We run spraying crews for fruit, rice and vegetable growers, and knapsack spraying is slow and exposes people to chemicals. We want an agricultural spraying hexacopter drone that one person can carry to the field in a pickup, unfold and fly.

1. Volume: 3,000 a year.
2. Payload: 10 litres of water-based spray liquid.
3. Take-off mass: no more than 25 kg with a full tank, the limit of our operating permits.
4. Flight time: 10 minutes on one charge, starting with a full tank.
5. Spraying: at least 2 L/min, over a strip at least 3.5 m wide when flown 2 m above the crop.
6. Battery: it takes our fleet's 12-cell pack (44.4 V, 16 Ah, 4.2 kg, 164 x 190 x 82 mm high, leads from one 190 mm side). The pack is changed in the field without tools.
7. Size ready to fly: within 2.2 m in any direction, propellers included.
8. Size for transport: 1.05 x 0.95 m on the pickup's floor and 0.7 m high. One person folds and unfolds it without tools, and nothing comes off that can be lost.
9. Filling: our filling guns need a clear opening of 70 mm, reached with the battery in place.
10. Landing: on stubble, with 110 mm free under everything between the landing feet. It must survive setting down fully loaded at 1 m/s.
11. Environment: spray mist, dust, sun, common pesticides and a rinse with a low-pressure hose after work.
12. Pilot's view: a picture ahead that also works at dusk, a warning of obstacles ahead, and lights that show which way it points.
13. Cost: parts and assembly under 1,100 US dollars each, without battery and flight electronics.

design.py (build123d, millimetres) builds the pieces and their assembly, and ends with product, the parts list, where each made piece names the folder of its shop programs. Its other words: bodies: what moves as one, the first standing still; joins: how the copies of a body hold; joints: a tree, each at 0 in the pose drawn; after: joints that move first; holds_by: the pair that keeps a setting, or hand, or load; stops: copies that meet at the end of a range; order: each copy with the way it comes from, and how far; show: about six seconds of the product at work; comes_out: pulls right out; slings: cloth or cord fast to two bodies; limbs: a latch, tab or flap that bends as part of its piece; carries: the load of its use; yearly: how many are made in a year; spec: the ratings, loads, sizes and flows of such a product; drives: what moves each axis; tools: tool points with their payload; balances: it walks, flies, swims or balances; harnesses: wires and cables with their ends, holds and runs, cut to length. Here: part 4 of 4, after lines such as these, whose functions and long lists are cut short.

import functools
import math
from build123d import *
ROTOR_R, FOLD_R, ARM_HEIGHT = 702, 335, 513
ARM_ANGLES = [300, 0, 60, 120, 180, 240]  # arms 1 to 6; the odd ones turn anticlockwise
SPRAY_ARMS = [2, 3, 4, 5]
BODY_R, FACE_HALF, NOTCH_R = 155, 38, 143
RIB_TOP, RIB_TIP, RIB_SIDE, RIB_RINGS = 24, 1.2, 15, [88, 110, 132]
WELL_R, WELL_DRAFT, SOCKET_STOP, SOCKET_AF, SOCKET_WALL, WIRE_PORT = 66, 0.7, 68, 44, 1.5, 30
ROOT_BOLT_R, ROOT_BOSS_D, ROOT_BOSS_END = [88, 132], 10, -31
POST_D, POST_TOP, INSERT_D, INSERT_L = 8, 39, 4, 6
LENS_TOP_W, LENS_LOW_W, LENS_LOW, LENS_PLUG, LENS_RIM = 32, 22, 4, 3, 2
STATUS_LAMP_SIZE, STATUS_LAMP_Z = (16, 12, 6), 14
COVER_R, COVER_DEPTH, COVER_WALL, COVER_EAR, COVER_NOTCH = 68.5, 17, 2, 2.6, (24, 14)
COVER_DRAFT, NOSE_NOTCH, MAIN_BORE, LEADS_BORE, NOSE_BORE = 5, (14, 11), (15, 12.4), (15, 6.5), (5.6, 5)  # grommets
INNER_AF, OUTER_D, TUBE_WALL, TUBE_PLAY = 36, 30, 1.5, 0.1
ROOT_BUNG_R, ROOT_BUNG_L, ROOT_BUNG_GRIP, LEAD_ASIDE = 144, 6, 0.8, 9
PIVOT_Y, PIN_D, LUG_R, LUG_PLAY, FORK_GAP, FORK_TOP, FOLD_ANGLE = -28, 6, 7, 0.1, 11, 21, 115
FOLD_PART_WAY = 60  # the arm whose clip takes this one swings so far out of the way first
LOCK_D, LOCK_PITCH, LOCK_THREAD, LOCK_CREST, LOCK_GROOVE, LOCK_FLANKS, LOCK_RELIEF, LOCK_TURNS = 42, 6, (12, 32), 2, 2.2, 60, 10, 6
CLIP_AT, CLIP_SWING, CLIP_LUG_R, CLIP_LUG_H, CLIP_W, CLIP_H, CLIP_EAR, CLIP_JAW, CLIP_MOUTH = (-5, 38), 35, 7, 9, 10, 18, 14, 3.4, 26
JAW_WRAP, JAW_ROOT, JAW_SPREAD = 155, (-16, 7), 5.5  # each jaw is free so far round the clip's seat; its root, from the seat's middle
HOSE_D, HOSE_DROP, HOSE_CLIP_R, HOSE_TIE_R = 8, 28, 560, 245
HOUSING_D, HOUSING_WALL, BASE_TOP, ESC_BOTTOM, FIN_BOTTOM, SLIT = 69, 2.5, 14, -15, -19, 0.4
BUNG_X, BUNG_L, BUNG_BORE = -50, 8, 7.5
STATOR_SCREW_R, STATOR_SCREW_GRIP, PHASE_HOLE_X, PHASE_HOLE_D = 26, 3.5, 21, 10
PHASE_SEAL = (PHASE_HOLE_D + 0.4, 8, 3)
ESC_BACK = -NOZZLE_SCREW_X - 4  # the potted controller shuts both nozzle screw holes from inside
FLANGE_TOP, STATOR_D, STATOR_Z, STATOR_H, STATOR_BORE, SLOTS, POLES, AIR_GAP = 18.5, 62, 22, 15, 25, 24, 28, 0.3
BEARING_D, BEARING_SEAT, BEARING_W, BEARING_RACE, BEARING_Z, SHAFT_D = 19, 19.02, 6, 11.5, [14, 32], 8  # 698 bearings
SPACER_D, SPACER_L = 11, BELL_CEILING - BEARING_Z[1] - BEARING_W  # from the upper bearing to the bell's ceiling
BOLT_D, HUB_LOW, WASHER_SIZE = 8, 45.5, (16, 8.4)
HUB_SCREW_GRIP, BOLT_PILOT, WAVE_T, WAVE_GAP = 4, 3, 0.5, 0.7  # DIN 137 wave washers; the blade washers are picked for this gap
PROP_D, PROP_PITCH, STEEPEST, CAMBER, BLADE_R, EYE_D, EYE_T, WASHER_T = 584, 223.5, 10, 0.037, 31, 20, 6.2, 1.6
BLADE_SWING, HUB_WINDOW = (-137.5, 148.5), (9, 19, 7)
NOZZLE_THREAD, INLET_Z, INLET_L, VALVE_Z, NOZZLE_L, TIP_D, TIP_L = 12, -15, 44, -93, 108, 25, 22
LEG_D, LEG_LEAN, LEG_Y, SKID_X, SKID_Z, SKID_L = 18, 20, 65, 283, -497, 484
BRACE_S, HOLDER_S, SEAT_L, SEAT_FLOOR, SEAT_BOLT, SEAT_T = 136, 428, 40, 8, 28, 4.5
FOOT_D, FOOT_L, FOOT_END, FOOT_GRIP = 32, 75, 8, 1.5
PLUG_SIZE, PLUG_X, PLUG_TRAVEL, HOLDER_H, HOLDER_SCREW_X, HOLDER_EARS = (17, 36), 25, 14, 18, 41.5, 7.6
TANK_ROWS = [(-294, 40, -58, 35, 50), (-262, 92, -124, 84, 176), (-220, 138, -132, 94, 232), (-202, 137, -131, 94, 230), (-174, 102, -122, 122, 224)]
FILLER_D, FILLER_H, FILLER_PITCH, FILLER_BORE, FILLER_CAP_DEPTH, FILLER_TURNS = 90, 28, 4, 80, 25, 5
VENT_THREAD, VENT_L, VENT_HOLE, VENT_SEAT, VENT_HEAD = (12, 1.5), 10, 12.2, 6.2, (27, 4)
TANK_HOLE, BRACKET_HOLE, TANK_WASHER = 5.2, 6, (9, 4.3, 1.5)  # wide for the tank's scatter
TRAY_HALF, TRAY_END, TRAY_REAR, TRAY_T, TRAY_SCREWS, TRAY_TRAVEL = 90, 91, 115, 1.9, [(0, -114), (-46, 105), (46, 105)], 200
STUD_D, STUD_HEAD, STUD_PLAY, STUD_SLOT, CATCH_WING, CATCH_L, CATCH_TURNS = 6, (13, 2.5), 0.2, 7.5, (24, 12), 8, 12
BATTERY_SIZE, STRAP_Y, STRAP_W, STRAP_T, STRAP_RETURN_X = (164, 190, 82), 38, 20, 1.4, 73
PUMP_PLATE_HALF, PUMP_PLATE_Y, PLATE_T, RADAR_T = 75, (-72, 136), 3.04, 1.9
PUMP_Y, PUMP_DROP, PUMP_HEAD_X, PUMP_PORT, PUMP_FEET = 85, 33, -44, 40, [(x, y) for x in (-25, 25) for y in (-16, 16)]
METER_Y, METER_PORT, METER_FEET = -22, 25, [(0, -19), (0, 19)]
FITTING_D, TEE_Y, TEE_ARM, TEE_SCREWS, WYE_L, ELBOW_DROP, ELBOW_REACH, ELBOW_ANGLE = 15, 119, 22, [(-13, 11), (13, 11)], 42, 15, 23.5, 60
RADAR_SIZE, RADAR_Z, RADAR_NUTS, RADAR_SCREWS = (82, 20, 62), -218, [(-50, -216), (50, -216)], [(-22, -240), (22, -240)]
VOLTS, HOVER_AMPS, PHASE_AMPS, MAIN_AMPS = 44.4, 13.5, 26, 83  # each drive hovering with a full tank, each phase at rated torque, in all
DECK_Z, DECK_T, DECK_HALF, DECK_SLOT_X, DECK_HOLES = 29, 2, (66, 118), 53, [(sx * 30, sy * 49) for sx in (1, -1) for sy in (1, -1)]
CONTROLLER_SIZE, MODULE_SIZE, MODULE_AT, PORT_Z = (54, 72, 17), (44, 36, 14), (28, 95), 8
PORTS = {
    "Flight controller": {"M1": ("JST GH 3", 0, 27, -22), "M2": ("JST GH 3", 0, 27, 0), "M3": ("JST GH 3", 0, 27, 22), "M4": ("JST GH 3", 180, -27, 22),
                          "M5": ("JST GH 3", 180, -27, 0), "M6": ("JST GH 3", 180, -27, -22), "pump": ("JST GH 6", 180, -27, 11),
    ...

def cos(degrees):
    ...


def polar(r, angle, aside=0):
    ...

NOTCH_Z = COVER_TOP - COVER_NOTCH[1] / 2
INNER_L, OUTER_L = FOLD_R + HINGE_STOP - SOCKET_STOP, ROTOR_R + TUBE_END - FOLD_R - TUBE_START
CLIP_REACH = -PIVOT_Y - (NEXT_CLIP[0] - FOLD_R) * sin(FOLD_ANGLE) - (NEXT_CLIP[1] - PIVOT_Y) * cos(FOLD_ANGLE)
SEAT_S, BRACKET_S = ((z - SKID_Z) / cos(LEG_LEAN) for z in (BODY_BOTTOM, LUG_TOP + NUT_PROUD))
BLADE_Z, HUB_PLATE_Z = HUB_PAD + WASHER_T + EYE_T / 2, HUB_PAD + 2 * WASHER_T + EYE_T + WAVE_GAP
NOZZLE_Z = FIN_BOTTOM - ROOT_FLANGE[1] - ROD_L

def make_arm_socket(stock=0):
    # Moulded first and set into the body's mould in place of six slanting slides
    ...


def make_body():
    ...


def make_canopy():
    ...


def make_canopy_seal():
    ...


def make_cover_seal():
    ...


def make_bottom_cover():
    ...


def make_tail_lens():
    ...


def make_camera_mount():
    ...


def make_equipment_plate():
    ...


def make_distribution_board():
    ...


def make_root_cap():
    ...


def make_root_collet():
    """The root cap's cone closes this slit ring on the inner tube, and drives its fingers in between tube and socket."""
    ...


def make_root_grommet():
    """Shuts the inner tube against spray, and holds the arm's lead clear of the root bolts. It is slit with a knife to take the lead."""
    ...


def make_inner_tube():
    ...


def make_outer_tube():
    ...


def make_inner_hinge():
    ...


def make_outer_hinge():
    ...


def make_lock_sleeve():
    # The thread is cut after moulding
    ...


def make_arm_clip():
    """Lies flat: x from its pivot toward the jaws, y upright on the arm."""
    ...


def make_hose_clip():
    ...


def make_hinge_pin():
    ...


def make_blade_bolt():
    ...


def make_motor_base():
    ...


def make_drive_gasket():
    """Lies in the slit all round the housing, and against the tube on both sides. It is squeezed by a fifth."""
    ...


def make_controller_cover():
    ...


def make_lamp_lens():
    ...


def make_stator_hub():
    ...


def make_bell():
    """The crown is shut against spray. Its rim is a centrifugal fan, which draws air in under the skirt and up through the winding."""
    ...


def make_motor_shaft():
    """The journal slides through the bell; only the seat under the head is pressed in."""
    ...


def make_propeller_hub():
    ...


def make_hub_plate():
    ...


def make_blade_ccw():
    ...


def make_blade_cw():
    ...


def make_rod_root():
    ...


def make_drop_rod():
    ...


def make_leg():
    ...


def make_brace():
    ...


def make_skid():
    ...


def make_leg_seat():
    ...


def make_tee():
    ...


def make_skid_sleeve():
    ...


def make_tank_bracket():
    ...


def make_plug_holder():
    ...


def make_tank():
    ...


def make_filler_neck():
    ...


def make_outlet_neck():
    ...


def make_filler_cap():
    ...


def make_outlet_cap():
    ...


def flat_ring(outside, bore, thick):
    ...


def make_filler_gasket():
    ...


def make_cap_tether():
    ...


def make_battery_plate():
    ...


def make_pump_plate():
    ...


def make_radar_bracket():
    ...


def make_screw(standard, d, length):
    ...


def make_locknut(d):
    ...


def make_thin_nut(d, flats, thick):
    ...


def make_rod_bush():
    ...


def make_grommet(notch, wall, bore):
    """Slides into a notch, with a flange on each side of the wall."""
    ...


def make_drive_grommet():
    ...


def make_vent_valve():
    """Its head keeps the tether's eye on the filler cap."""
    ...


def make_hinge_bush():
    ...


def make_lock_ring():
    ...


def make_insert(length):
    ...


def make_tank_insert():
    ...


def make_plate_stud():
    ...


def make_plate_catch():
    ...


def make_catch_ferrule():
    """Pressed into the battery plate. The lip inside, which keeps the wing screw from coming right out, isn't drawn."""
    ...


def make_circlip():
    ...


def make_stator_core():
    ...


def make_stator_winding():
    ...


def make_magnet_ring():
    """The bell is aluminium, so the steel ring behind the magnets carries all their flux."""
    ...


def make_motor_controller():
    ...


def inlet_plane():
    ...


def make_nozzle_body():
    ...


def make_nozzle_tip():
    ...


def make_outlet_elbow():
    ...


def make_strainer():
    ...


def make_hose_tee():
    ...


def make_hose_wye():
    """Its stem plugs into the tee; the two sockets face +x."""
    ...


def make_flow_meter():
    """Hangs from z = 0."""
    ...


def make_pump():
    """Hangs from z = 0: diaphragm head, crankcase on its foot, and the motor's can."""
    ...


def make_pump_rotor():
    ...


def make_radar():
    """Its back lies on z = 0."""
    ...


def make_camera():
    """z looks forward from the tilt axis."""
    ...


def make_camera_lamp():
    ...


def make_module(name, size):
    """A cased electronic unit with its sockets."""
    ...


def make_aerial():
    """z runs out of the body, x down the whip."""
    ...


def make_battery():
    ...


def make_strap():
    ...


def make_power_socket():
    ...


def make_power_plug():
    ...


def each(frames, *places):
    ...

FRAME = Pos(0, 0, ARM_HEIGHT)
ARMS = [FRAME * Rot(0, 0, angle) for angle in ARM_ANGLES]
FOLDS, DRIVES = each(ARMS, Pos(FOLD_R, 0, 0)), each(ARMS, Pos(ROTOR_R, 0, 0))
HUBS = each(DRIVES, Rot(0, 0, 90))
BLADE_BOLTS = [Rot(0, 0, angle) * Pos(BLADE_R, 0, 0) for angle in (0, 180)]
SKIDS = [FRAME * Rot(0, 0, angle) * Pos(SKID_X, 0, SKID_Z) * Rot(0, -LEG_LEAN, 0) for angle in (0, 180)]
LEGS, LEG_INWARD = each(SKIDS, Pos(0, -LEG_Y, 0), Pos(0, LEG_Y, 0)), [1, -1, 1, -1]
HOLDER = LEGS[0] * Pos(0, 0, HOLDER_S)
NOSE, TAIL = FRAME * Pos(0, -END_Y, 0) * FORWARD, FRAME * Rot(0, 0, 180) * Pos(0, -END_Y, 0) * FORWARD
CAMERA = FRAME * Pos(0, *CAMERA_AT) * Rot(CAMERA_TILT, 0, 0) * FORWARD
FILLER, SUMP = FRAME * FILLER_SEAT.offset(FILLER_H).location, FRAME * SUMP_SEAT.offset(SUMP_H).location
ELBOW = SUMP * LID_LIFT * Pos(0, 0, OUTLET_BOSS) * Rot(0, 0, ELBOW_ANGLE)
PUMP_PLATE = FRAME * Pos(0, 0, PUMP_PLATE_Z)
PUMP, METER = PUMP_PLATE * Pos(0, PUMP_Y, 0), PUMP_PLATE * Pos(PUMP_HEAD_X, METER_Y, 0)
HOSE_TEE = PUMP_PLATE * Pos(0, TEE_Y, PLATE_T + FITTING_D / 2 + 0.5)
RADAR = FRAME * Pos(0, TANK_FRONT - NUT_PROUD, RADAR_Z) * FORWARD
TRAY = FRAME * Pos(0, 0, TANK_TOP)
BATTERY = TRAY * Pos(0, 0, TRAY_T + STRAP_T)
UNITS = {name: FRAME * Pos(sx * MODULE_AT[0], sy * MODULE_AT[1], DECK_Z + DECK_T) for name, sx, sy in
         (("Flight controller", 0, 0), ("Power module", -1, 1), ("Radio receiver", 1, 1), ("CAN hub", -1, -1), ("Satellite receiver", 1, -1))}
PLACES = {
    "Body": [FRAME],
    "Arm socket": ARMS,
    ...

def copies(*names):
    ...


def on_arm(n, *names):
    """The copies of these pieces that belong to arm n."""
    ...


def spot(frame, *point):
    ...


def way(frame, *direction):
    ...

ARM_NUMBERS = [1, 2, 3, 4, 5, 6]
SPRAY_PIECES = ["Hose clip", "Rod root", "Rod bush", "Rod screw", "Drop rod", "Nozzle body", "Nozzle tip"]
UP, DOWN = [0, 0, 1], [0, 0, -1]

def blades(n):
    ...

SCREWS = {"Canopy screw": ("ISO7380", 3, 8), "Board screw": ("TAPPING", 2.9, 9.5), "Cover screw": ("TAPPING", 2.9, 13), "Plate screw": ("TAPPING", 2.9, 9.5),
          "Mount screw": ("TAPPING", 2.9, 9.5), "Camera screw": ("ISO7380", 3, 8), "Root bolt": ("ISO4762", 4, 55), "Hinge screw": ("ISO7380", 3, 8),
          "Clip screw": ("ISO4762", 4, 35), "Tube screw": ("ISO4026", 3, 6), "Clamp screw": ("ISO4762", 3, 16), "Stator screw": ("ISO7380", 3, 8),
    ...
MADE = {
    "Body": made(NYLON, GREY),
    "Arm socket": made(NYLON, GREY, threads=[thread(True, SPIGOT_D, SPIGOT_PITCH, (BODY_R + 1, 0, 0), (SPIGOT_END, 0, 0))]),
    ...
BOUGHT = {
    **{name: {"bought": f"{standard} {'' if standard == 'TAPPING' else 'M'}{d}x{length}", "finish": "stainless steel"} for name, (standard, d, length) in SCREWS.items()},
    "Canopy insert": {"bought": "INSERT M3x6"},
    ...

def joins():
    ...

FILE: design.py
def bodies():
    moving = {"frame": ["Body-1"], "pump rotor": ["Pump rotor-1"], "filler cap": copies("Filler cap", "Vent valve", "Vent nut", "Filler gasket"),
              "battery": copies("Battery plate", "Catch ferrule", "Battery", "Strap"), "catch": ["Plate catch-1"], "plug": ["Power plug-1"]}
    for n in ARM_NUMBERS:
        moving[f"arm {n}"] = on_arm(n, "Outer hinge", "Hinge bush", "Lock ring", "Outer tube", "Tube insert", "Tube screw", "Drive grommet", "Motor base",
                                    "Controller cover", "Drive gasket", "Clamp screw", "Rim screw", "Key screw", "Motor controller", "Lamp lens", "Phase grommet",
                                    "Stator hub", "Stator screw", "Stator core", "Stator winding", "Bearing outer ring", *SPRAY_PIECES)
        moving[f"sleeve {n}"], moving[f"clip {n}"] = on_arm(n, "Lock sleeve"), on_arm(n, "Arm clip")
        moving[f"rotor {n}"] = on_arm(n, "Bell", "Magnet ring", "Motor shaft", "Shaft spacer", "Circlip", "Bearing inner ring", "Propeller hub", "Hub screw",
                                      "Hub plate", "Blade bolt", "Blade washer", "Wave washer")
        moving.update({f"blade {n}{side}": [blade] for side, blade in zip("ab", blades(n))})
    return moving


def arm_joints(n):
    fold, before = FOLDS[n - 1], ARM_NUMBERS[n - 2]
    return [
        {"name": f"fold {n}", "type": "hinge", "on": "frame", "moves": f"arm {n}", "at": spot(fold, 0, PIVOT_Y, 0), "axis": DOWN, "range": [0, FOLD_ANGLE],
         "after": {f"lock {n}": 360 * LOCK_TURNS, f"lock {before}": 360 * LOCK_TURNS, f"fold {before}": FOLD_PART_WAY, f"clip {before}": CLIP_SWING, f"rotor {n}": 90,
                   **{jaw["name"]: JAW_SPREAD for jaw in clip_jaws(before)}},
         "holds_by": on_arm(n, "Outer hinge", "Inner hinge")},  # pressed together by the sleeve when open, in the next clip when folded, free between
        {"name": f"lock {n}", "type": "screw", "on": f"arm {n}", "moves": f"sleeve {n}", "at": spot(fold, 0, 0, 0), "axis": way(fold, 1, 0, 0), "pitch": LOCK_PITCH,
         "range": [0, 360 * LOCK_TURNS], "comes_out": True, "holds_by": on_arm(n, "Lock ring", "Lock sleeve")},
        {"name": f"clip {n}", "type": "hinge", "on": "frame", "moves": f"clip {n}", "at": spot(fold, *CLIP_AT, 0), "axis": UP, "range": [0, CLIP_SWING],
         "holds_by": on_arm(n, "Arm clip", "Inner hinge")},
        {"name": f"rotor {n}", "type": "hinge", "on": f"arm {n}", "moves": f"rotor {n}", "at": spot(DRIVES[n - 1], 0, 0, STATOR_Z), "axis": UP if n % 2 else DOWN},
        *({"name": f"blade {n}{side}", "type": "hinge", "on": f"rotor {n}", "moves": f"blade {n}{side}", "at": spot(HUBS[n - 1] * bolt, 0, 0, BLADE_Z),
           "axis": UP if n % 2 else DOWN, "range": list(BLADE_SWING), "holds_by": [washer, blade]}
          for side, bolt, blade, washer in zip("ab", BLADE_BOLTS, blades(n), on_arm(n, "Blade washer")[1::2]))]


def arm_stops(n):
    return [{"joint": f"fold {n}", "at": 0, "between": on_arm(n, "Outer hinge", "Inner hinge")},
            {"joint": f"fold {n}", "at": FOLD_ANGLE, "between": [f"Outer tube-{n}", f"Arm clip-{ARM_NUMBERS[n - 2]}"]},
            {"joint": f"lock {n}", "at": 0, "between": on_arm(n, "Lock sleeve", "Outer hinge")},
            *({"joint": f"clip {n}", "at": end, "between": on_arm(n, "Arm clip", "Inner hinge")} for end in (0, CLIP_SWING)),
            *({"joint": f"blade {n}{side}", "at": end, "between": [blade, f"Propeller hub-{n}"]} for side, blade in zip("ab", blades(n))
              for end in BLADE_SWING)]


def clip_jaws(n):
    """The two jaws of an arm clip, which the next arm's tube spreads as it snaps in."""
    clip, x, y = PLACES["Arm clip"][n - 1], CLIP_REACH + JAW_ROOT[0], JAW_ROOT[1]
    return [{"name": f"{name} jaw {n}", "of": f"Arm clip-{n}", "box": [[x, min(side * y, side * OUTER_D), -CLIP_W], [x + 50, max(side * y, side * OUTER_D), CLIP_W]],
             "at": spot(clip, x, side * y, 0), "axis": way(clip, 0, 0, side), "range": [0, JAW_SPREAD]} for name, side in (("upper", 1), ("lower", -1))]


def on_all_arms(joint, value):
    return {joint.format(n): value for n in ARM_NUMBERS}


def all_jaws(spread):
    return {jaw["name"]: spread for n in ARM_NUMBERS for jaw in clip_jaws(n)}


def put(names, source=None, travel=30):
    return {"put": names, **({"from": source, "travel": travel} if source else {})}


def group(name, steps, source, travel):
    return [{"group": name, "steps": steps}, put([f"@{name}"], source, travel)]


def along_own_axis(names, travel=20):
    """Each copy comes in along its own z; those that share a direction go in one step."""
    steps = {}
    for copy in names:
        name, _, number = copy.rpartition("-")
        steps.setdefault(tuple(way(PLACES[name][int(number) - 1], 0, 0, 1)), []).append(copy)
    return [put(together, list(source), travel) for source, together in steps.items()]


def bolted(*numbers):
    return along_own_axis([f"Cross bolt-{k}" for k in numbers], 32) + along_own_axis([f"Cross nut-{k}" for k in numbers], 8)


def leg_order():
    """The tank's brackets slide up the left legs, which pilot it; the right legs then go through its other brackets into their seats."""
    left, right = (way(skid, *DOWN) for skid in SKIDS)
    return [put(["@tank"], left, HOLDER_S), *bolted(21, 22), put(["Leg-3", "Leg-4"], right, SEAT_S - BRACKET_S + 20), *bolted(19, 20, 23, 24)]


def gear_order(side):
    a, b = 2 * side - 1, 2 * side
    below, along = way(SKIDS[side - 1], 0, 0, -1), [way(SKIDS[side - 1], 0, y, 0) for y in (-1, 1)]
    brace = [put([f"Brace-{side}"]), put([f"Tee-{a + 4}"], along[0]), put([f"Tee-{b + 4}"], along[1]), *bolted(2 * a + 8, 2 * b + 8)]
    skid = [put([f"Skid-{side}"]), put([f"Tee-{a}"], along[0], SKID_L / 2), put([f"Tee-{b}"], along[1], SKID_L / 2), *bolted(2 * a - 1, 2 * b - 1),
            *along_own_axis([f"Skid sleeve-{a}", f"Skid sleeve-{b}"], FOOT_L)]
    return [*group(f"brace {side}", brace, below, BRACE_S + 20), *bolted(2 * a + 7, 2 * b + 7), *group(f"skid {side}", skid, below, 40), *bolted(2 * a, 2 * b)]


def power_bay_order():
    """The left legs carry the power socket. All leads are plugged into the board before its well is shut, below and above."""
    below = way(SKIDS[0], *DOWN)
    return [put(["Leg-1", "Leg-2"], below, SEAT_L), *bolted(17, 18), put(["Plug holder-1"], below, HOLDER_S + 20), *bolted(25), put(["Cover seal-1"], DOWN),
            *along_own_axis(copies("Power socket", "Holder screw", "Holder nut"), 22),
            *group("cover", [put(["Bottom cover-1"]), put(copies("Main grommet", "Lead grommet"), UP)], DOWN, 45), put(copies("Cover screw"), DOWN),
            put(["Equipment plate-1"], UP), put(copies("Plate screw"), UP), put(copies(*UNITS), UP)]


def arm_order(n):
    """An arm is built aside. Its lead is drawn through the open tubes, and the slit grommets go in round it from both ends."""
    def one(name, source=None, travel=30):
        return put(on_arm(n, name), source, travel)

    outward, inward = (way(ARMS[n - 1], x, 0, 0) for x in (1, -1))
    lower, upper = zip(on_arm(n, "Bearing outer ring"), on_arm(n, "Bearing inner ring"))
    # Each bearing is pushed onto the shaft by its inner ring, with the shaft's head on the anvil
    rotor = [one("Bell"), one("Magnet ring", DOWN), one("Motor shaft", UP, 40), one("Shaft spacer", DOWN), put(list(upper), DOWN)]
    motor = [one("Stator hub"), one("Phase grommet", DOWN), put(on_arm(n, "Stator core", "Stator winding"), UP),
             *group(f"bell {n}", rotor, UP, 40), put(list(lower), DOWN), one("Circlip", DOWN), one("Motor base", DOWN), one("Stator screw", DOWN)]
    sleeve = {"put": on_arm(n, "Lock sleeve"), "path": [[v * travel for v in outward] for travel in (LOCK_TURNS * LOCK_PITCH, OUTER_L)], "lead": LOCK_PITCH, "at": spot(FOLDS[n - 1], 0, 0, 0)}
    cover = [one("Controller cover"), one("Motor controller", UP), one("Lamp lens", outward), one("Drive gasket", UP)]
    knuckle = [one("Outer hinge"), *along_own_axis(on_arm(n, "Hinge bush", "Tube insert")), one("Lock ring", outward)]
    arm = [one("Inner tube"), one("Inner hinge", outward, 60), *along_own_axis(on_arm(n, "Hinge screw")), *group(f"knuckle {n}", knuckle, outward, 60),
           one("Hinge pin", UP, 55), one("Hinge nut", DOWN), one("Outer tube", outward, 45),
           *along_own_axis(on_arm(n, "Tube screw")), sleeve, one("Arm clip", outward), one("Clip screw", UP, 50), one("Clip nut", DOWN),
           one("Root grommet", inward, ROOT_BUNG_R + ROOT_BUNG_L - SOCKET_STOP), one("Drive grommet", outward),
           *group(f"motor {n}", motor, UP, 40), one("Key screw", UP), *group(f"controller {n}", cover, DOWN, 40), one("Clamp screw", UP), one("Rim screw", DOWN)]
    return [one("Root collet", outward), one("Root cap", outward), *group(f"arm unit {n}", arm, outward, 100), one("Root bolt", UP, 60)]


def tank_order():
    front, left, right = [0, -1, 0], [1, 0, 0], [-1, 0, 0]
    pump = [put(["Pump plate-1"]), put(["Pump-1", "Pump rotor-1"], DOWN), put(copies("Pump screw"), UP), put(["Hose tee-1"], UP),
            put(["Flow meter-1"], front, 20),  # pushed onto its hose, which already stands in the pump's inlet
            *along_own_axis(copies("Fitting screw")), put(["Hose wye-1"], left), put(["Hose wye-2"], right)]
    radar = [put(["Radar-1"]), put(["Radar bracket-1"], [0, 1, 0]), *along_own_axis(copies("Radar screw"))]
    above, below = way(FILLER, *UP), way(FILLER, *DOWN)
    cap = [put(["Filler cap-1"]), put(["Filler gasket-1"], below), put(["Cap tether-1"], above), put(["Vent valve-1"], above), put(["Vent nut-1"], below)]
    tank = [put(["Tank-1"]), *along_own_axis(copies("Tank insert", "Filler neck", "Outlet neck")), put(["Strainer-1"], DOWN), put(["Outlet cap-1"], DOWN),
            *group("pump unit", pump, DOWN, 60), put(copies("Pump plate screw"), DOWN), put(["Outlet elbow-1"], DOWN),
            *group("radar", radar, front, 30), put(copies("Radar bracket screw"), front),
            *group("filler", cap, above, 30), *(put(copies(name), UP) for name in ("Plate stud", "Tank bracket", "Tank washer", "Tank screw"))]
    return [{"group": "tank", "steps": tank}]


def order():
    nose = [put(["Camera mount-1"]), put(["Camera-1", *copies("Camera lamp")], [0, -1, 0]), *along_own_axis(copies("Camera screw"))]
    nozzles = [put(copies("Hose clip"), DOWN), put(copies("Rod root"), DOWN), put(copies("Rod bush"), DOWN), put(copies("Rod screw"), DOWN), put(copies("Drop rod"), DOWN),
               *(put(on_arm(n, "Nozzle body", "Nozzle tip"), DOWN) for n in SPRAY_ARMS)]
    pack = [put(["Battery plate-1"]), put(["Catch ferrule-1"], UP), put(["Battery-1"], UP), {"put": copies("Strap"), "in_place": "threaded"}]
    washers = copies("Blade washer")
    propellers = [copies("Propeller hub"), copies("Hub screw"), washers[0::2], copies("Blade CCW", "Blade CW"), washers[1::2], copies("Wave washer"),
                  copies("Hub plate"), copies("Blade bolt")]
    return [put(["Body-1"]), *(put(on_arm(n, "Arm socket"), way(ARMS[n - 1], 1, 0, 0), BODY_R) for n in ARM_NUMBERS),  # joined in the mould already
            put(copies("Canopy insert"), UP), put(["Distribution board-1"], DOWN), put(copies("Board screw"), DOWN),
            put(["Tail lens-1"], [0, 1, 0]), put(["Status lamp-1"], UP), *along_own_axis(copies("Aerial")),
            *({"put": [nut], "path": [[4 * v for v in way(place, *UP)], [0, 0, 50]]} for nut, place in zip(copies("Aerial nut"), PLACES["Aerial nut"])),
            *group("nose", nose, [0, -1, 0], 30), *along_own_axis(copies("Mount screw"), 35),
            put(copies("Leg seat"), DOWN), put(copies("Seat screw"), DOWN, 18),
            *(step for n in ARM_NUMBERS for step in arm_order(n)),
            *power_bay_order(), *tank_order(), *leg_order(), *gear_order(1), *gear_order(2), *nozzles,
            put(["Canopy seal-1"], UP, 40), put(["Nose grommet-1"], UP, 40), put(["Canopy-1"], UP, 60), put(copies("Canopy screw"), UP),
            *group("pack", pack, [0, -1, 0], 300), put(["Plate catch-1"], UP, 20),  # it comes with its ferrule, and is screwed down here
            put(["Power plug-1"], way(HOLDER, *DOWN), PLUG_TRAVEL), *(put(names, UP) for names in propellers)]


# ---------------------------------------------------------------- wires and hoses

WELL_OPEN = "Power socket-1"  # the last step at which fingers reach the board


def led(frame, *points):
    return [spot(frame, *point) for point in points]


def end(on, by, frame, at, out, row=(0, 1, 0), **more):
    return {"on": on, "by": by, "at": spot(frame, *at), "out": way(frame, *out), "row": way(frame, *row), **more}


def port(unit, name, **more):
    plug, angle, x, y = PORTS[unit][name]
    return end(f"{unit}-1", plug, UNITS[unit], (x, y, PORT_Z), (*polar(1, angle), 0), (*polar(1, angle + 90), 0), keyed="labelled", **more)


def outlet(ref, **more):
    return {"board": "Distribution board-1", "ref": ref, **more}


def hold(frame, at, along, **how):
    return {**how, "at": spot(frame, *at), "along": way(frame, *along)}


def supply(net, source, load, gauge, amps):
    return [[net, f"{source}.2", f"{load}.2", f"AWG{gauge} silicone red", amps], ["GND", f"{source}.1", f"{load}.1", f"AWG{gauge} silicone black", amps]]


def signals(source, load, nets, first=1, load_first=1, amps=0.1):
    colours = {"GND": "black", "+5V": "red", "+12V": "red"}
    return [[net, f"{source}.{first + k}", f"{load}.{load_first + k}", f"AWG26 silicone {colours.get(net, ('yellow', 'white')[k % 2])}", amps] for k, net in enumerate(nets)]


def harness(name, after, ends, runs, holds=None, **conductors):
    return {"name": name, "after": after, "ends": ends, "holds": holds or {}, "runs": runs, **conductors}


def arm_harnesses(n):
    arm, drive, controller = ARMS[n - 1], DRIVES[n - 1], f"Motor controller-{n}"
    _, _, x, y = PORTS["Flight controller"][f"M{n}"]
    side, level = math.copysign(1, x), ESC_BOTTOM + HOUSING_WALL + 7
    pins = {str(k): spot(drive, ESC_BACK, aside, level) for k, aside in enumerate((-4, 4, -1.2, 0, 1.2), 1)}
    ends = {"board": outlet(f"J1{n}", after=f"@arm unit {n}"), "command": port("Flight controller", f"M{n}", after="Flight controller-1"),
            "drive": end(controller, "lead", drive, (ESC_BACK, 0, level), (-1, 0, 0), pins=pins)}
    tubes = led(arm, (175, 0, 8), (210, 6, -8), (250, -8, 8), (290, 8, -8), (FOLD_R, -6, 8), (370, 6, -6), (420, -6, 5), (470, 6, -5))
    # The supply pair is twisted inside its braid, which keeps its field from the compass
    runs = [["board", 48, spot(arm, 40, 0, 16), "split"], {"via": ["split", 83, *led(arm, *((r, LEAD_ASIDE, 0) for r in ROOT_BOLT_R)), "root"], "cover": "braid"},
            {"via": ["root", 568, *tubes, "grommet", 34, "drive"], "cover": "braid"},
            {"via": ["command", 80 if y else 68, *led(FRAME, (side * DECK_SLOT_X, 0.9 * y, DECK_Z), (side * 44, 1.2 * y + 6 * (y == 0), 20)), "split"], "cover": "twisted"}]
    holds = {"split": hold(arm, (62, 4, 4), (1, 0, 0)), "root": hold(arm, (ROOT_BUNG_R, LEAD_ASIDE, 0), (1, 0, 0), by=f"Root grommet-{n}", after=f"Root grommet-{n}"),
             "grommet": hold(drive, (BUNG_X, 0, 0), (1, 0, 0), by=f"Drive grommet-{n}", after=f"Drive grommet-{n}")}
    phases = {"winding": end(f"Stator winding-{n}", "lead", drive, (PHASE_HOLE_X, 0, STATOR_Z - 2.4), DOWN, pitch=3.7),
              "drive": end(controller, "solder", drive, (-8, -17, level), (0, -1, 0), (1, 0, 0), pitch=4)}
    return [harness(f"Arm {n}", f"Clip nut-{n}", ends, runs, holds,
                    wires=supply("VBAT", "board", "drive", 14, HOVER_AMPS) + signals("command", "drive", (f"PWM{n}", f"RPM{n}", "GND"), load_first=3)),
            harness(f"Phases {n}", f"@motor {n}", phases, [["winding", 92, *led(drive, (28, 5, 3), (36, -6, 4), (20, -21, 4), (0, -27, 1)), "drive"]],
                    wires=[[f"{phase}{n}", f"winding.{k}", f"drive.{k}", "AWG14 silicone black", PHASE_AMPS] for k, phase in enumerate("UVW", 1)])]


def battery_harnesses():
    main = {"board": outlet("J1", out=DOWN), "socket": end("Power socket-1", "solder", HOLDER, (PLUG_X, 0, HOLDER_H / 2 + 7), UP, pitch=16)}
    lead = {"battery": end("Battery-1", "lead", BATTERY, (BATTERY_SIZE[0] / 2 + 16, -74, 38), (1, 0, 0), UP, pitch=7.5),
            "plug": end("Power plug-1", "solder", HOLDER, (PLUG_X, 0, -HOLDER_H / 2 - 20), DOWN, pitch=16)}
    return [harness("Main lead", WELL_OPEN, main, [["board", 106, spot(FRAME, 20, 0, NOTCH_Z - 3), "mount", 117, spot(FRAME, 138, -40, -48), "socket"]],
                    {"mount": hold(FRAME, (COVER_R + 20, 0, NOTCH_Z), (1, 0, 0), by="glue", on="Body-1")}, wires=supply("VBAT", "board", "socket", 6, MAIN_AMPS)),
            harness("Battery lead", "Power plug-1", lead, [{"via": ["battery", 235, *led(FRAME, (135, -92, -112), (185, -105, -110), (210, -85, -150), (188, -66, -155)), "plug"], "cover": "braid"}],
                    wires=supply("VBAT", "battery", "plug", 6, MAIN_AMPS))]


def deck_harnesses():
    def patch(name, unit, socket, nets, amps):
        ends = {"unit": port(unit, "out"), "controller": port("Flight controller", socket)}
        middle = (Vector(ends["unit"]["at"]) + Vector(ends["controller"]["at"])) / 2 + Vector(0, 0, 8)
        return harness(name, last, ends, [{"via": ["unit", 42, list(middle), "controller"], "cover": "twisted"}], wires=signals("unit", "controller", nets, amps=amps))

    def feed(name, net, ref, unit, points, amps):
        return harness(name, WELL_OPEN, {"board": outlet(ref), "unit": port(unit, "in", after=last)}, [["board", 78, *led(FRAME, *points), "unit"]], wires=supply(net, "board", "unit", 20, amps))

    last, top, can = "Flight controller-1", DECK_Z + DECK_T, ("+5V", "CANH", "CANL", "GND")
    lamp = {"lamp": end("Status lamp-1", "lead", TAIL, (0, STATUS_LAMP_Z + 6, -LENS_PLUG - 4), (0, 1, 0), (1, 0, 0), pitch=1.2), "controller": port("Flight controller", "lamp")}
    camera = {"camera": end("Camera-1", "lead", CAMERA, (0, 10, -8), DOWN, (1, 0, 0), pitch=1.8), "board": outlet("J24"), "radio": port("Radio receiver", "video", after=last)}
    aerial_runs = [([145, *led(FRAME, (124, 47, 28), (90, 50, 34), (60, 100, 47))], None),
                   ([110, *led(FRAME, (-124, 47, 28), (-90, 50, 34)), "tape", 102, spot(FRAME, -52, 102, 48)],
                    {"tape": hold(FRAME, (-61, 78, top + 0.8), (0, 1, 0), by="tape", on="Equipment plate-1")})]
    aerials = [harness(f"Aerial {k}", last, {"aerial": end(f"Aerial-{k}", "lead", place, (0, 0, -6), DOWN),
                                             "radio": end("Radio receiver-1", "U.FL", UNITS["Radio receiver"], (side * 14, 10, MODULE_SIZE[2]), UP, exit=[side, 0, 0])},
                       [["aerial", *run, "radio"]], holds, cables=[{"kind": "coax", "d": 1.13, "from": "aerial", "to": "radio"}])
               for k, side, (run, holds), place in zip((1, 2), (1, -1), aerial_runs, PLACES["Aerial"])]
    return [feed("Power module feed", "PMU", "J21", "Power module", [(-12, 46, 18), (-30, 50, DECK_Z)], 0.3),
            feed("CAN hub feed", "HUB", "J23", "CAN hub", [(-12, -46, 18), (-28, -50, DECK_Z)], 0.2),
            patch("Controller supply", "Power module", "power", ("+5V", "+5V", "VOLTS", "GND", "GND"), 0.8),  # the battery is watched by its voltage alone
            patch("Radio link", "Radio receiver", "radio", ("+5V", "SBUS", "TX", "RX", "GND"), 0.4),
            patch("CAN link", "CAN hub", "can", can, 0.1),
            patch("Satellite link", "Satellite receiver", "gnss", ("+5V", "GNSS_TX", "GNSS_RX", "SCL", "SDA", "GND"), 0.1),
            harness("Status lamp", last, lamp, [{"via": ["lamp", 55, spot(FRAME, 0, 138, 34), "tape", 70, "controller"], "cover": "twisted"}],
                    {"tape": hold(FRAME, (0, 105, top + 1.6), (0, -1, 0), by="tape", on="Equipment plate-1")}, wires=signals("lamp", "controller", can)),
            harness("Camera", WELL_OPEN, camera, [{"via": ["camera", 58, "tape", 35, "split"], "cover": "sleeve"},
                                             ["split", 105, *led(FRAME, (14, -52, 44), (30, -48, DECK_Z), (40, -26, 12)), "board"],
                                             {"via": ["split", 80, spot(FRAME, 8, -42, 52), "lid", 125, *led(FRAME, (36, 40, 54), (62, 85, 42)), "radio"], "cover": "twisted"}],
                    {"tape": hold(FRAME, (0, -105, top + 2.4), (0, 1, 0), by="tape", on="Equipment plate-1", after=last), "split": hold(FRAME, (0, -72, top + 6), (0, 1, 0)),
                     "lid": hold(FRAME, (18, 0, top + CONTROLLER_SIZE[2] + 1.5), (0, 1, 0), by="tape", on=last, after=last)},
                    wires=supply("CAMERA", "board", "camera", 22, 0.2) + signals("radio", "camera", ("TX+", "TX-", "RX+", "RX-"), load_first=3)), *aerials]


def leg_tie(k, height, *aside, **more):
    """A cable tie on leg k; aside is the bundle's place in the leg's own frame."""
    return hold(LEGS[k - 1], (*aside, (height - SKID_Z) / cos(LEG_LEAN)), UP, tie=f"Leg-{k}", **more)


def tank_harnesses():
    pump = {"pump": end("Pump-1", "M8 4", PUMP, (-10, -25, -PUMP_DROP), (0, -1, 0), (1, 0, 0), after="@tank"),
            "meter": end("Flow meter-1", "M8 3", METER, (-13, 0, -14), (-1, 0, 0), after="@tank"),
            "board": outlet("J22"), "controller": port("Flight controller", "pump", after="Flight controller-1")}
    holds = {"low": hold(FRAME, (-108, 20, -304), (-1, 0, 1)), "leg": leg_tie(3, -100, -12, 0, after="Leg-3"), "high": hold(FRAME, (-58, -20, -18), UP)}
    runs = [{"via": ["pump", 125, spot(FRAME, -44, 16, -332), "low"], "cover": "sleeve"}, {"via": ["meter", 70, spot(FRAME, -100, 0, -322), "low"], "cover": "sleeve"},
            {"via": ["low", 255, *led(FRAME, (-150, 25, -245), (-158, 30, -190), (-145, 42, -135)), "leg", 165,
                     *led(FRAME, (-112, 30, -58), (-COVER_R, 3, NOTCH_Z), (-58, -12, -40)), "high"], "cover": "braid"},
            ["high", 60, spot(FRAME, -48, -21, 10), "board"], ["high", 90, *led(FRAME, (-58, -12, 18), (-50, 9, DECK_Z)), "controller"]]
    radar = {"radar": end("Radar-1", "M8 4", RADAR, (-6, RADAR_SIZE[2] / 2 + 6.5, RADAR_T + RADAR_SIZE[1] / 2 - 1), (-1, 0, 0), after="@tank"),
             "hub": port("CAN hub", "radar", after="Flight controller-1")}
    radar_run = ["radar", 190, *led(FRAME, (-80, -154, -178), (-122, -132, -160), (-140, -96, -130)), "leg", 315,
                 *led(FRAME, (-112, -30, -58), (-COVER_R, -5, NOTCH_Z), (-45, -40, -46), (-14, -60, -28), (-14, -56, 10), (-33, -49, DECK_Z), (-42, -60, 42)), "hub"]
    cores = [[net, str(k), str(k), colour, 0.25] for k, (net, colour) in enumerate((("+12V", "red"), ("CANH", "white"), ("CANL", "yellow"), ("GND", "black")), 1)]
    return [harness("Pump", WELL_OPEN, pump, runs, holds, wires=supply("PUMP", "board", "pump", 20, 1.4) + signals("controller", "pump", ("PUMP_PWM", "GND"), load_first=3)
                    + signals("controller", "meter", ("+5V", "FLOW", "GND"), first=4)),
            harness("Radar", WELL_OPEN, radar, [radar_run], {"leg": leg_tie(4, -100, -11, 0, after="Leg-4")}, cables=[{"kind": "4x0.14 screened cable", "d": 3.4, "from": "radar", "to": "hub", "cores": cores}])]


def hose(name, after, start, finish, run, holds=None):
    ends = {label: end(on, "fitting", frame, at, out, UP) for label, (on, frame, at, out) in (("in", start), ("out", finish))}
    return harness(name, after, ends, [["in", *run, "out"]], holds, cables=[{"kind": "white PU hose 8x5", "d": HOSE_D, "from": "in", "to": "out"}])


def spray_hose(n):
    """From a Y piece, up a rear leg and under the arm to its nozzle."""
    arm, abeam = ARMS[n - 1], ARM_ANGLES[n - 1] % 180 == 0
    side = 1 if cos(ARM_ANGLES[n - 1]) > 0 else -1
    wye, leg, fore = (1, 2, -1 if abeam else 1) if side > 0 else (2, 3, 1 if abeam else -1)
    (clip, nozzle), inlet = on_arm(n, "Hose clip", "Nozzle body"), DRIVES[n - 1] * Pos(0, 0, NOZZLE_Z) * inlet_plane().location
    low, high = ((140, 85, -275), (160, 30, -100)) if abeam else ((140, 110, -275), (125, 115, -95))
    holds = {"leg": leg_tie(leg, -195, 0, fore * (LEG_D + HOSE_D) / 2), "tube": hold(arm, (HOSE_TIE_R, 0, -(INNER_AF + HOSE_D) / 2), (1, 0, 0), tie=f"Inner tube-{n}"),
             "clip": hold(arm, (HOSE_CLIP_R, 0, -HOSE_DROP), (1, 0, 0), by=clip)}
    run = [190, spot(FRAME, side * low[0], *low[1:]), "leg", 240 if abeam else 260, spot(FRAME, side * high[0], *high[1:]),
           "tube", 325, spot(arm, FOLD_R + 40, 0, -38), "clip", 123]
    return hose(f"Spray hose {n}", "Nozzle body-4", (f"Hose wye-{wye}", PLACES["Hose wye"][wye - 1], (WYE_L, 8 * fore, 0), (1, 0, 0)), (nozzle, inlet * Rot(0, -90, 0), (INLET_L, 0, 0), (1, 0, 0)), run, holds)


def pump_hoses():
    def meter(y):
        return "Flow meter-1", METER, (0, y * METER_PORT, -PUMP_DROP), (0, y, 0)

    def pump(y):
        return "Pump-1", PUMP, (PUMP_HEAD_X, y * PUMP_PORT, -PUMP_DROP), (0, y, 0)

    return [hose("Suction hose", "@tank", ("Outlet elbow-1", ELBOW, (ELBOW_REACH, 0, ELBOW_DROP), (1, 0, 0)), meter(-1), [145, spot(PUMP_PLATE, -10, -88, -36)]),
            hose("Meter hose", "Flow meter-1", meter(1), pump(-1), [PUMP_Y - PUMP_PORT - METER_Y - METER_PORT]),
            hose("Pressure hose", "@tank", pump(1), ("Hose tee-1", HOSE_TEE, (0, TEE_ARM, 0), (0, 1, 0)), [133, spot(PUMP_PLATE, -22, 174, -12)])]


def harnesses():
    return [*(one for n in ARM_NUMBERS for one in arm_harnesses(n)), *battery_harnesses(), *deck_harnesses(), *tank_harnesses(), *pump_hoses(), *map(spray_hose, SPRAY_ARMS)]


if __name__ == "__main__":
    assembly = Compound(children=[
        *each(PLACES["Body"], make_body()),  # Body
        *each(PLACES["Arm socket"], make_arm_socket()),  # Arm socket
        *each(PLACES["Canopy insert"], make_insert(INSERT_L)),  # Canopy insert

        *each(PLACES["Canopy seal"], make_canopy_seal()),  # Canopy seal
        *each(PLACES["Canopy"], make_canopy()),  # Canopy
        *each(PLACES["Canopy screw"], make_screw(*SCREWS["Canopy screw"])),  # Canopy screw
        *each(PLACES["Distribution board"], make_distribution_board()),  # Distribution board
        *each(PLACES["Board screw"], make_screw(*SCREWS["Board screw"])),  # Board screw
        *each(PLACES["Cover seal"], make_cover_seal()),  # Cover seal
        *each(PLACES["Bottom cover"], make_bottom_cover()),  # Bottom cover
        *each(PLACES["Main grommet"], make_grommet(COVER_NOTCH, COVER_WALL, MAIN_BORE)),  # Main grommet
        *each(PLACES["Lead grommet"], make_grommet(COVER_NOTCH, COVER_WALL, LEADS_BORE)),  # Lead grommet
        *each(PLACES["Nose grommet"], make_grommet(NOSE_NOTCH, RIB_TIP + 0.1, NOSE_BORE)),  # Nose grommet
        *each(PLACES["Cover screw"], make_screw(*SCREWS["Cover screw"])),  # Cover screw
        *each(PLACES["Equipment plate"], make_equipment_plate()),  # Equipment plate
        *each(PLACES["Plate screw"], make_screw(*SCREWS["Plate screw"])),  # Plate screw
        *each(PLACES["Flight controller"], make_module("Flight controller", CONTROLLER_SIZE)),  # Flight controller
        *each(PLACES["Power module"], make_module("Power module", MODULE_SIZE)),  # Power module
        *each(PLACES["Radio receiver"], make_module("Radio receiver", MODULE_SIZE)),  # Radio receiver
        *each(PLACES["CAN hub"], make_module("CAN hub", MODULE_SIZE)),  # CAN hub
        *each(PLACES["Satellite receiver"], make_module("Satellite receiver", MODULE_SIZE)),  # Satellite receiver
        *each(PLACES["Tail lens"], make_tail_lens()),  # Tail lens
        *each(PLACES["Status lamp"], make_module("Status lamp", STATUS_LAMP_SIZE)),  # Status lamp
        *each(PLACES["Aerial"], make_aerial()),  # Aerial
        *each(PLACES["Aerial nut"], make_thin_nut(6, 10, 3)),  # Aerial nut
        *each(PLACES["Camera mount"], make_camera_mount()),  # Camera mount
        *each(PLACES["Mount screw"], make_screw(*SCREWS["Mount screw"])),  # Mount screw
        *each(PLACES["Camera"], make_camera()),  # Camera
        *each(PLACES["Camera lamp"], make_camera_lamp()),  # Camera lamp
        *each(PLACES["Camera screw"], make_screw(*SCREWS["Camera screw"])),  # Camera screw
        *each(PLACES["Root collet"], make_root_collet()),  # Root collet
        *each(PLACES["Root cap"], make_root_cap()),  # Root cap
        *each(PLACES["Inner tube"], make_inner_tube()),  # Inner tube
        *each(PLACES["Root bolt"], make_screw(*SCREWS["Root bolt"])),  # Root bolt
        *each(PLACES["Root grommet"], make_root_grommet()),  # Root grommet
        *each(PLACES["Inner hinge"], make_inner_hinge()),  # Inner hinge
        *each(PLACES["Hinge screw"], make_screw(*SCREWS["Hinge screw"])),  # Hinge screw
        *each(PLACES["Hinge pin"], make_hinge_pin()),  # Hinge pin
        *each(PLACES["Hinge bush"], make_hinge_bush()),  # Hinge bush
        *each(PLACES["Hinge nut"], make_locknut(5)),  # Hinge nut
        *each(PLACES["Arm clip"], make_arm_clip()),  # Arm clip
        *each(PLACES["Clip screw"], make_screw(*SCREWS["Clip screw"])),  # Clip screw
        *each(PLACES["Clip nut"], make_locknut(4)),  # Clip nut
        *each(PLACES["Outer hinge"], make_outer_hinge()),  # Outer hinge
        *each(PLACES["Outer tube"], make_outer_tube()),  # Outer tube
        *each(PLACES["Lock ring"], make_lock_ring()),  # Lock ring
        *each(PLACES["Tube insert"], make_insert(4)),  # Tube insert
        *each(PLACES["Tube screw"], make_screw(*SCREWS["Tube screw"])),  # Tube screw
        *each(PLACES["Drive grommet"], make_drive_grommet()),  # Drive grommet
        *each(PLACES["Lock sleeve"], make_lock_sleeve()),  # Lock sleeve
        *each(PLACES["Motor base"], make_motor_base()),  # Motor base
        *each(PLACES["Controller cover"], make_controller_cover()),  # Controller cover
        *each(PLACES["Clamp screw"], make_screw(*SCREWS["Clamp screw"])),  # Clamp screw
        *each(PLACES["Drive gasket"], make_drive_gasket()),  # Drive gasket
        *each(PLACES["Rim screw"], make_screw(*SCREWS["Rim screw"])),  # Rim screw
        *each(PLACES["Key screw"], make_screw(*SCREWS["Key screw"])),  # Key screw
        *each(PLACES["Phase grommet"], flat_ring(*PHASE_SEAL)),  # Phase grommet
        *each(PLACES["Motor controller"], make_motor_controller()),  # Motor controller
        *each(PLACES["Lamp lens"], make_lamp_lens()),  # Lamp lens
        *each(PLACES["Stator hub"], make_stator_hub()),  # Stator hub
        *each(PLACES["Stator screw"], make_screw(*SCREWS["Stator screw"])),  # Stator screw
        *each(PLACES["Stator core"], make_stator_core()),  # Stator core
        *each(PLACES["Stator winding"], make_stator_winding()),  # Stator winding
        *each(PLACES["Bearing outer ring"], flat_ring(BEARING_D, BEARING_RACE, BEARING_W)),  # Bearing outer ring
        *each(PLACES["Bearing inner ring"], flat_ring(BEARING_RACE, SHAFT_D, BEARING_W)),  # Bearing inner ring
        *each(PLACES["Shaft spacer"], flat_ring(SPACER_D, SHAFT_D + 0.1, SPACER_L)),  # Shaft spacer
        *each(PLACES["Motor shaft"], make_motor_shaft()),  # Motor shaft
        *each(PLACES["Circlip"], make_circlip()),  # Circlip
        *each(PLACES["Bell"], make_bell()),  # Bell
        *each(PLACES["Magnet ring"], make_magnet_ring()),  # Magnet ring
        *each(PLACES["Propeller hub"], make_propeller_hub()),  # Propeller hub
        *each(PLACES["Hub screw"], make_screw(*SCREWS["Hub screw"])),  # Hub screw
        *each(PLACES["Blade washer"], flat_ring(*WASHER_SIZE, WASHER_T)),  # Blade washer
        *each(PLACES["Wave washer"], flat_ring(*WASHER_SIZE, WAVE_T)),  # Wave washer
        *each(PLACES["Blade CCW"], make_blade_ccw()),  # Blade CCW
        *each(PLACES["Blade CW"], make_blade_cw()),  # Blade CW
        *each(PLACES["Hub plate"], make_hub_plate()),  # Hub plate
        *each(PLACES["Blade bolt"], make_blade_bolt()),  # Blade bolt
        *each(PLACES["Hose clip"], make_hose_clip()),  # Hose clip
        *each(PLACES["Rod root"], make_rod_root()),  # Rod root
        *each(PLACES["Rod bush"], make_rod_bush()),  # Rod bush
        *each(PLACES["Rod screw"], make_screw(*SCREWS["Rod screw"])),  # Rod screw
        *each(PLACES["Drop rod"], make_drop_rod()),  # Drop rod
        *each(PLACES["Nozzle body"], make_nozzle_body()),  # Nozzle body
        *each(PLACES["Nozzle tip"], make_nozzle_tip()),  # Nozzle tip
        *each(PLACES["Leg seat"], make_leg_seat()),  # Leg seat
        *each(PLACES["Seat screw"], make_screw(*SCREWS["Seat screw"])),  # Seat screw
        *each(PLACES["Leg"], make_leg()),  # Leg
        *each(PLACES["Plug holder"], make_plug_holder()),  # Plug holder
        *each(PLACES["Power socket"], make_power_socket()),  # Power socket
        *each(PLACES["Holder screw"], make_screw(*SCREWS["Holder screw"])),  # Holder screw
        *each(PLACES["Holder nut"], make_locknut(3)),  # Holder nut
        *each(PLACES["Power plug"], make_power_plug()),  # Power plug
        *each(PLACES["Tank bracket"], make_tank_bracket()),  # Tank bracket
        *each(PLACES["Tee"], make_tee()),  # Tee
        *each(PLACES["Brace"], make_brace()),  # Brace
        *each(PLACES["Skid"], make_skid()),  # Skid
        *each(PLACES["Skid sleeve"], make_skid_sleeve()),  # Skid sleeve
        *each(PLACES["Cross bolt"], make_screw(*SCREWS["Cross bolt"])),  # Cross bolt
        *each(PLACES["Cross nut"], make_locknut(3)),  # Cross nut
        *each(PLACES["Tank"], make_tank()),  # Tank
        *each(PLACES["Filler neck"], make_filler_neck()),  # Filler neck
        *each(PLACES["Outlet neck"], make_outlet_neck()),  # Outlet neck
        *each(PLACES["Tank insert"], make_tank_insert()),  # Tank insert
        *each(PLACES["Tank washer"], flat_ring(*TANK_WASHER)),  # Tank washer
        *each(PLACES["Tank screw"], make_screw(*SCREWS["Tank screw"])),  # Tank screw
        *each(PLACES["Filler gasket"], make_filler_gasket()),  # Filler gasket
        *each(PLACES["Filler cap"], make_filler_cap()),  # Filler cap
        *each(PLACES["Vent valve"], make_vent_valve()),  # Vent valve
        *each(PLACES["Vent nut"], make_thin_nut(VENT_THREAD[0], 17, 3)),  # Vent nut
        *each(PLACES["Cap tether"], make_cap_tether()),  # Cap tether
        *each(PLACES["Strainer"], make_strainer()),  # Strainer
        *each(PLACES["Outlet cap"], make_outlet_cap()),  # Outlet cap
        *each(PLACES["Outlet elbow"], make_outlet_elbow()),  # Outlet elbow
        *each(PLACES["Pump plate"], make_pump_plate()),  # Pump plate
        *each(PLACES["Pump plate screw"], make_screw(*SCREWS["Pump plate screw"])),  # Pump plate screw
        *each(PLACES["Pump"], make_pump()),  # Pump
        *each(PLACES["Pump rotor"], make_pump_rotor()),  # Pump rotor
        *each(PLACES["Pump screw"], make_screw(*SCREWS["Pump screw"])),  # Pump screw
        *each(PLACES["Flow meter"], make_flow_meter()),  # Flow meter
        *each(PLACES["Hose tee"], make_hose_tee()),  # Hose tee
        *each(PLACES["Hose wye"], make_hose_wye()),  # Hose wye
        *each(PLACES["Fitting screw"], make_screw(*SCREWS["Fitting screw"])),  # Fitting screw
        *each(PLACES["Radar bracket"], make_radar_bracket()),  # Radar bracket
        *each(PLACES["Radar"], make_radar()),  # Radar
        *each(PLACES["Radar screw"], make_screw(*SCREWS["Radar screw"])),  # Radar screw
        *each(PLACES["Radar bracket screw"], make_screw(*SCREWS["Radar bracket screw"])),  # Radar bracket screw
        *each(PLACES["Battery plate"], make_battery_plate()),  # Battery plate
        *each(PLACES["Catch ferrule"], make_catch_ferrule()),  # Catch ferrule
        *each(PLACES["Plate catch"], make_plate_catch()),  # Plate catch
        *each(PLACES["Plate stud"], make_plate_stud()),  # Plate stud
        *each(PLACES["Battery"], make_battery()),  # Battery
        *each(PLACES["Strap"], make_strap()),  # Strap
    ])

product = {
    "name": "Folding six-rotor crop sprayer, 10 L",
    "yearly": 3000,
    "pieces": {**{name: {"folder": name.lower().replace(" ", "_"), **entry} for name, entry in MADE.items()}, **BOUGHT},
    "bodies": bodies(),  # the camera's tilt is set once with its side screws and has no joint
    "joins": joins(),
    "joints": [*(joint for n in ARM_NUMBERS for joint in arm_joints(n)),
               {"name": "pump", "type": "hinge", "on": "frame", "moves": "pump rotor", "at": spot(PUMP, 0, 0, -PUMP_DROP), "axis": [1, 0, 0]},
               {"name": "filler", "type": "screw", "on": "frame", "moves": "filler cap", "at": spot(FILLER, 0, 0, 0), "axis": way(FILLER, *UP), "pitch": FILLER_PITCH,
                "range": [0, 360 * FILLER_TURNS], "comes_out": True},
               {"name": "catch", "type": "screw", "on": "frame", "moves": "catch", "at": spot(TRAY, *TRAY_SCREWS[0], 0), "axis": UP, "pitch": 0.7,
                "range": [0, 360 * CATCH_TURNS], "comes_out": True},  # out of the tank's thread, it stays in its ferrule and goes with the pack
               {"name": "plug", "type": "slide", "on": "battery", "moves": "plug", "at": spot(HOLDER, PLUG_X, 0, 0), "axis": way(HOLDER, *DOWN), "range": [0, PLUG_TRAVEL],
                "comes_out": True, "holds_by": ["Power plug-1", "Power socket-1"]},  # its sprung contacts grip; once pulled, it goes with the pack
               {"name": "battery", "type": "slide", "on": "frame", "moves": "battery", "at": spot(TRAY, 0, 0, 0), "axis": [0, -1, 0], "range": [0, TRAY_TRAVEL],
                "after": {"catch": 360 * CATCH_TURNS, "plug": PLUG_TRAVEL}, "comes_out": True, "holds_by": ["Plate catch-1", "Catch ferrule-1"]}],
    "stops": [*(stop for n in ARM_NUMBERS for stop in arm_stops(n)), {"joint": "filler", "at": 0, "between": ["Filler gasket-1", "Filler neck-1"]}],
    "limbs": [jaw for n in ARM_NUMBERS for jaw in clip_jaws(n)],
    "slings": [["Cap tether-1", "frame", "filler cap"]],  # a thin plastic strap, in whose eye the cap turns
    # 180 rpm/V gives 0.053 N m an ampere: 26 A rated, 57 A peak. A rotor hovers with 45 N at 4000 rpm and 1.26 N m;
    # it lifts its rated 49 N at 1.37 N m, and 109 N at 3 N m
    "drives": [*({"joint": f"rotor {n}", "by": on_arm(n, "Stator core", "Magnet ring"), "rated": 1.37, "peak": 3, "speed": 6200 * 6} for n in ARM_NUMBERS),
               {"joint": "pump", "by": ["Pump-1", "Pump rotor-1"], "rated": 0.12, "peak": 0.25, "speed": 3500 * 6}],
    "tools": [{"on": "Tank-1", "at": spot(FRAME, 0, 0, TANK_ROWS[2][0]), "payload_kg": 10}],
    "balances": True,
    # Supply rails, hovering with a full tank. There is no stop button: disarming by radio stops the rotors, and pulling the plug isolates
    #   44.4 V, 83 A, falling to 43 A as the tank empties, 326 A for seconds: 400 A battery with its own protection, anti-spark plug, distribution board
    #   44.4 V, 13.5 A each, 54 A for seconds: outlets J11 to J16, arm harnesses, 80 A motor controllers, phase leads, windings; commands from M1 to M6
    #   44.4 V, fused: J21 power module 2 A, J22 pump 4 A, J23 CAN hub 2 A, J24 camera and lamps 2 A
    #   5 V, 3 A from the power module: flight controller, and through it both receivers, the status lamp and the flow meter
    #   12 V, 2 A from the CAN hub: radar
    "harnesses": harnesses(),
    "order": order(),
    "show": [{"move": {"pump": 1440, **on_all_arms("rotor {}", 1440)}, "light": True, "seconds": 3.3, "steady": True},
             {"move": {**on_all_arms("lock {}", 360 * LOCK_TURNS), **on_all_arms("clip {}", CLIP_SWING),
                       **{f"blade {n}{side}": angle if n % 2 else -angle for n in ARM_NUMBERS for side, angle in (("a", 90), ("b", -90))}}, "seconds": 1.2},
             {"move": {**on_all_arms("fold {}", FOLD_ANGLE - 4), **all_jaws(JAW_SPREAD)}, "seconds": 1.6},
             {"move": on_all_arms("fold {}", FOLD_ANGLE), "seconds": 0.2},
             {"move": all_jaws(0), "seconds": 0.1}],
    "carries": [{"on": ["Tank-1"], "newtons": 100}],
    "spec": {"grams": 15700,
             "volts": VOLTS, "watts": round(VOLTS * MAIN_AMPS, -2), "run_hours": 0.17,
             "loads": [{"on": "Stator hub-2", "newtons": 117, "way": UP, "at": spot(DRIVES[1], 0, 0, STATOR_Z)},
                       {"in": "Tank-1", "bar": 0.02}],  # where the vent valve opens
             # The vented tank's own head, as far as its outlet; hoses lead on through meter and pump to the nozzles at 3.5 bar
             "flows": [{"of": "water", "bar": 0.02, "in": spot(FILLER, 0, 0, -10), "out": spot(ELBOW, ELBOW_REACH - 2, 0, ELBOW_DROP)}]},
}
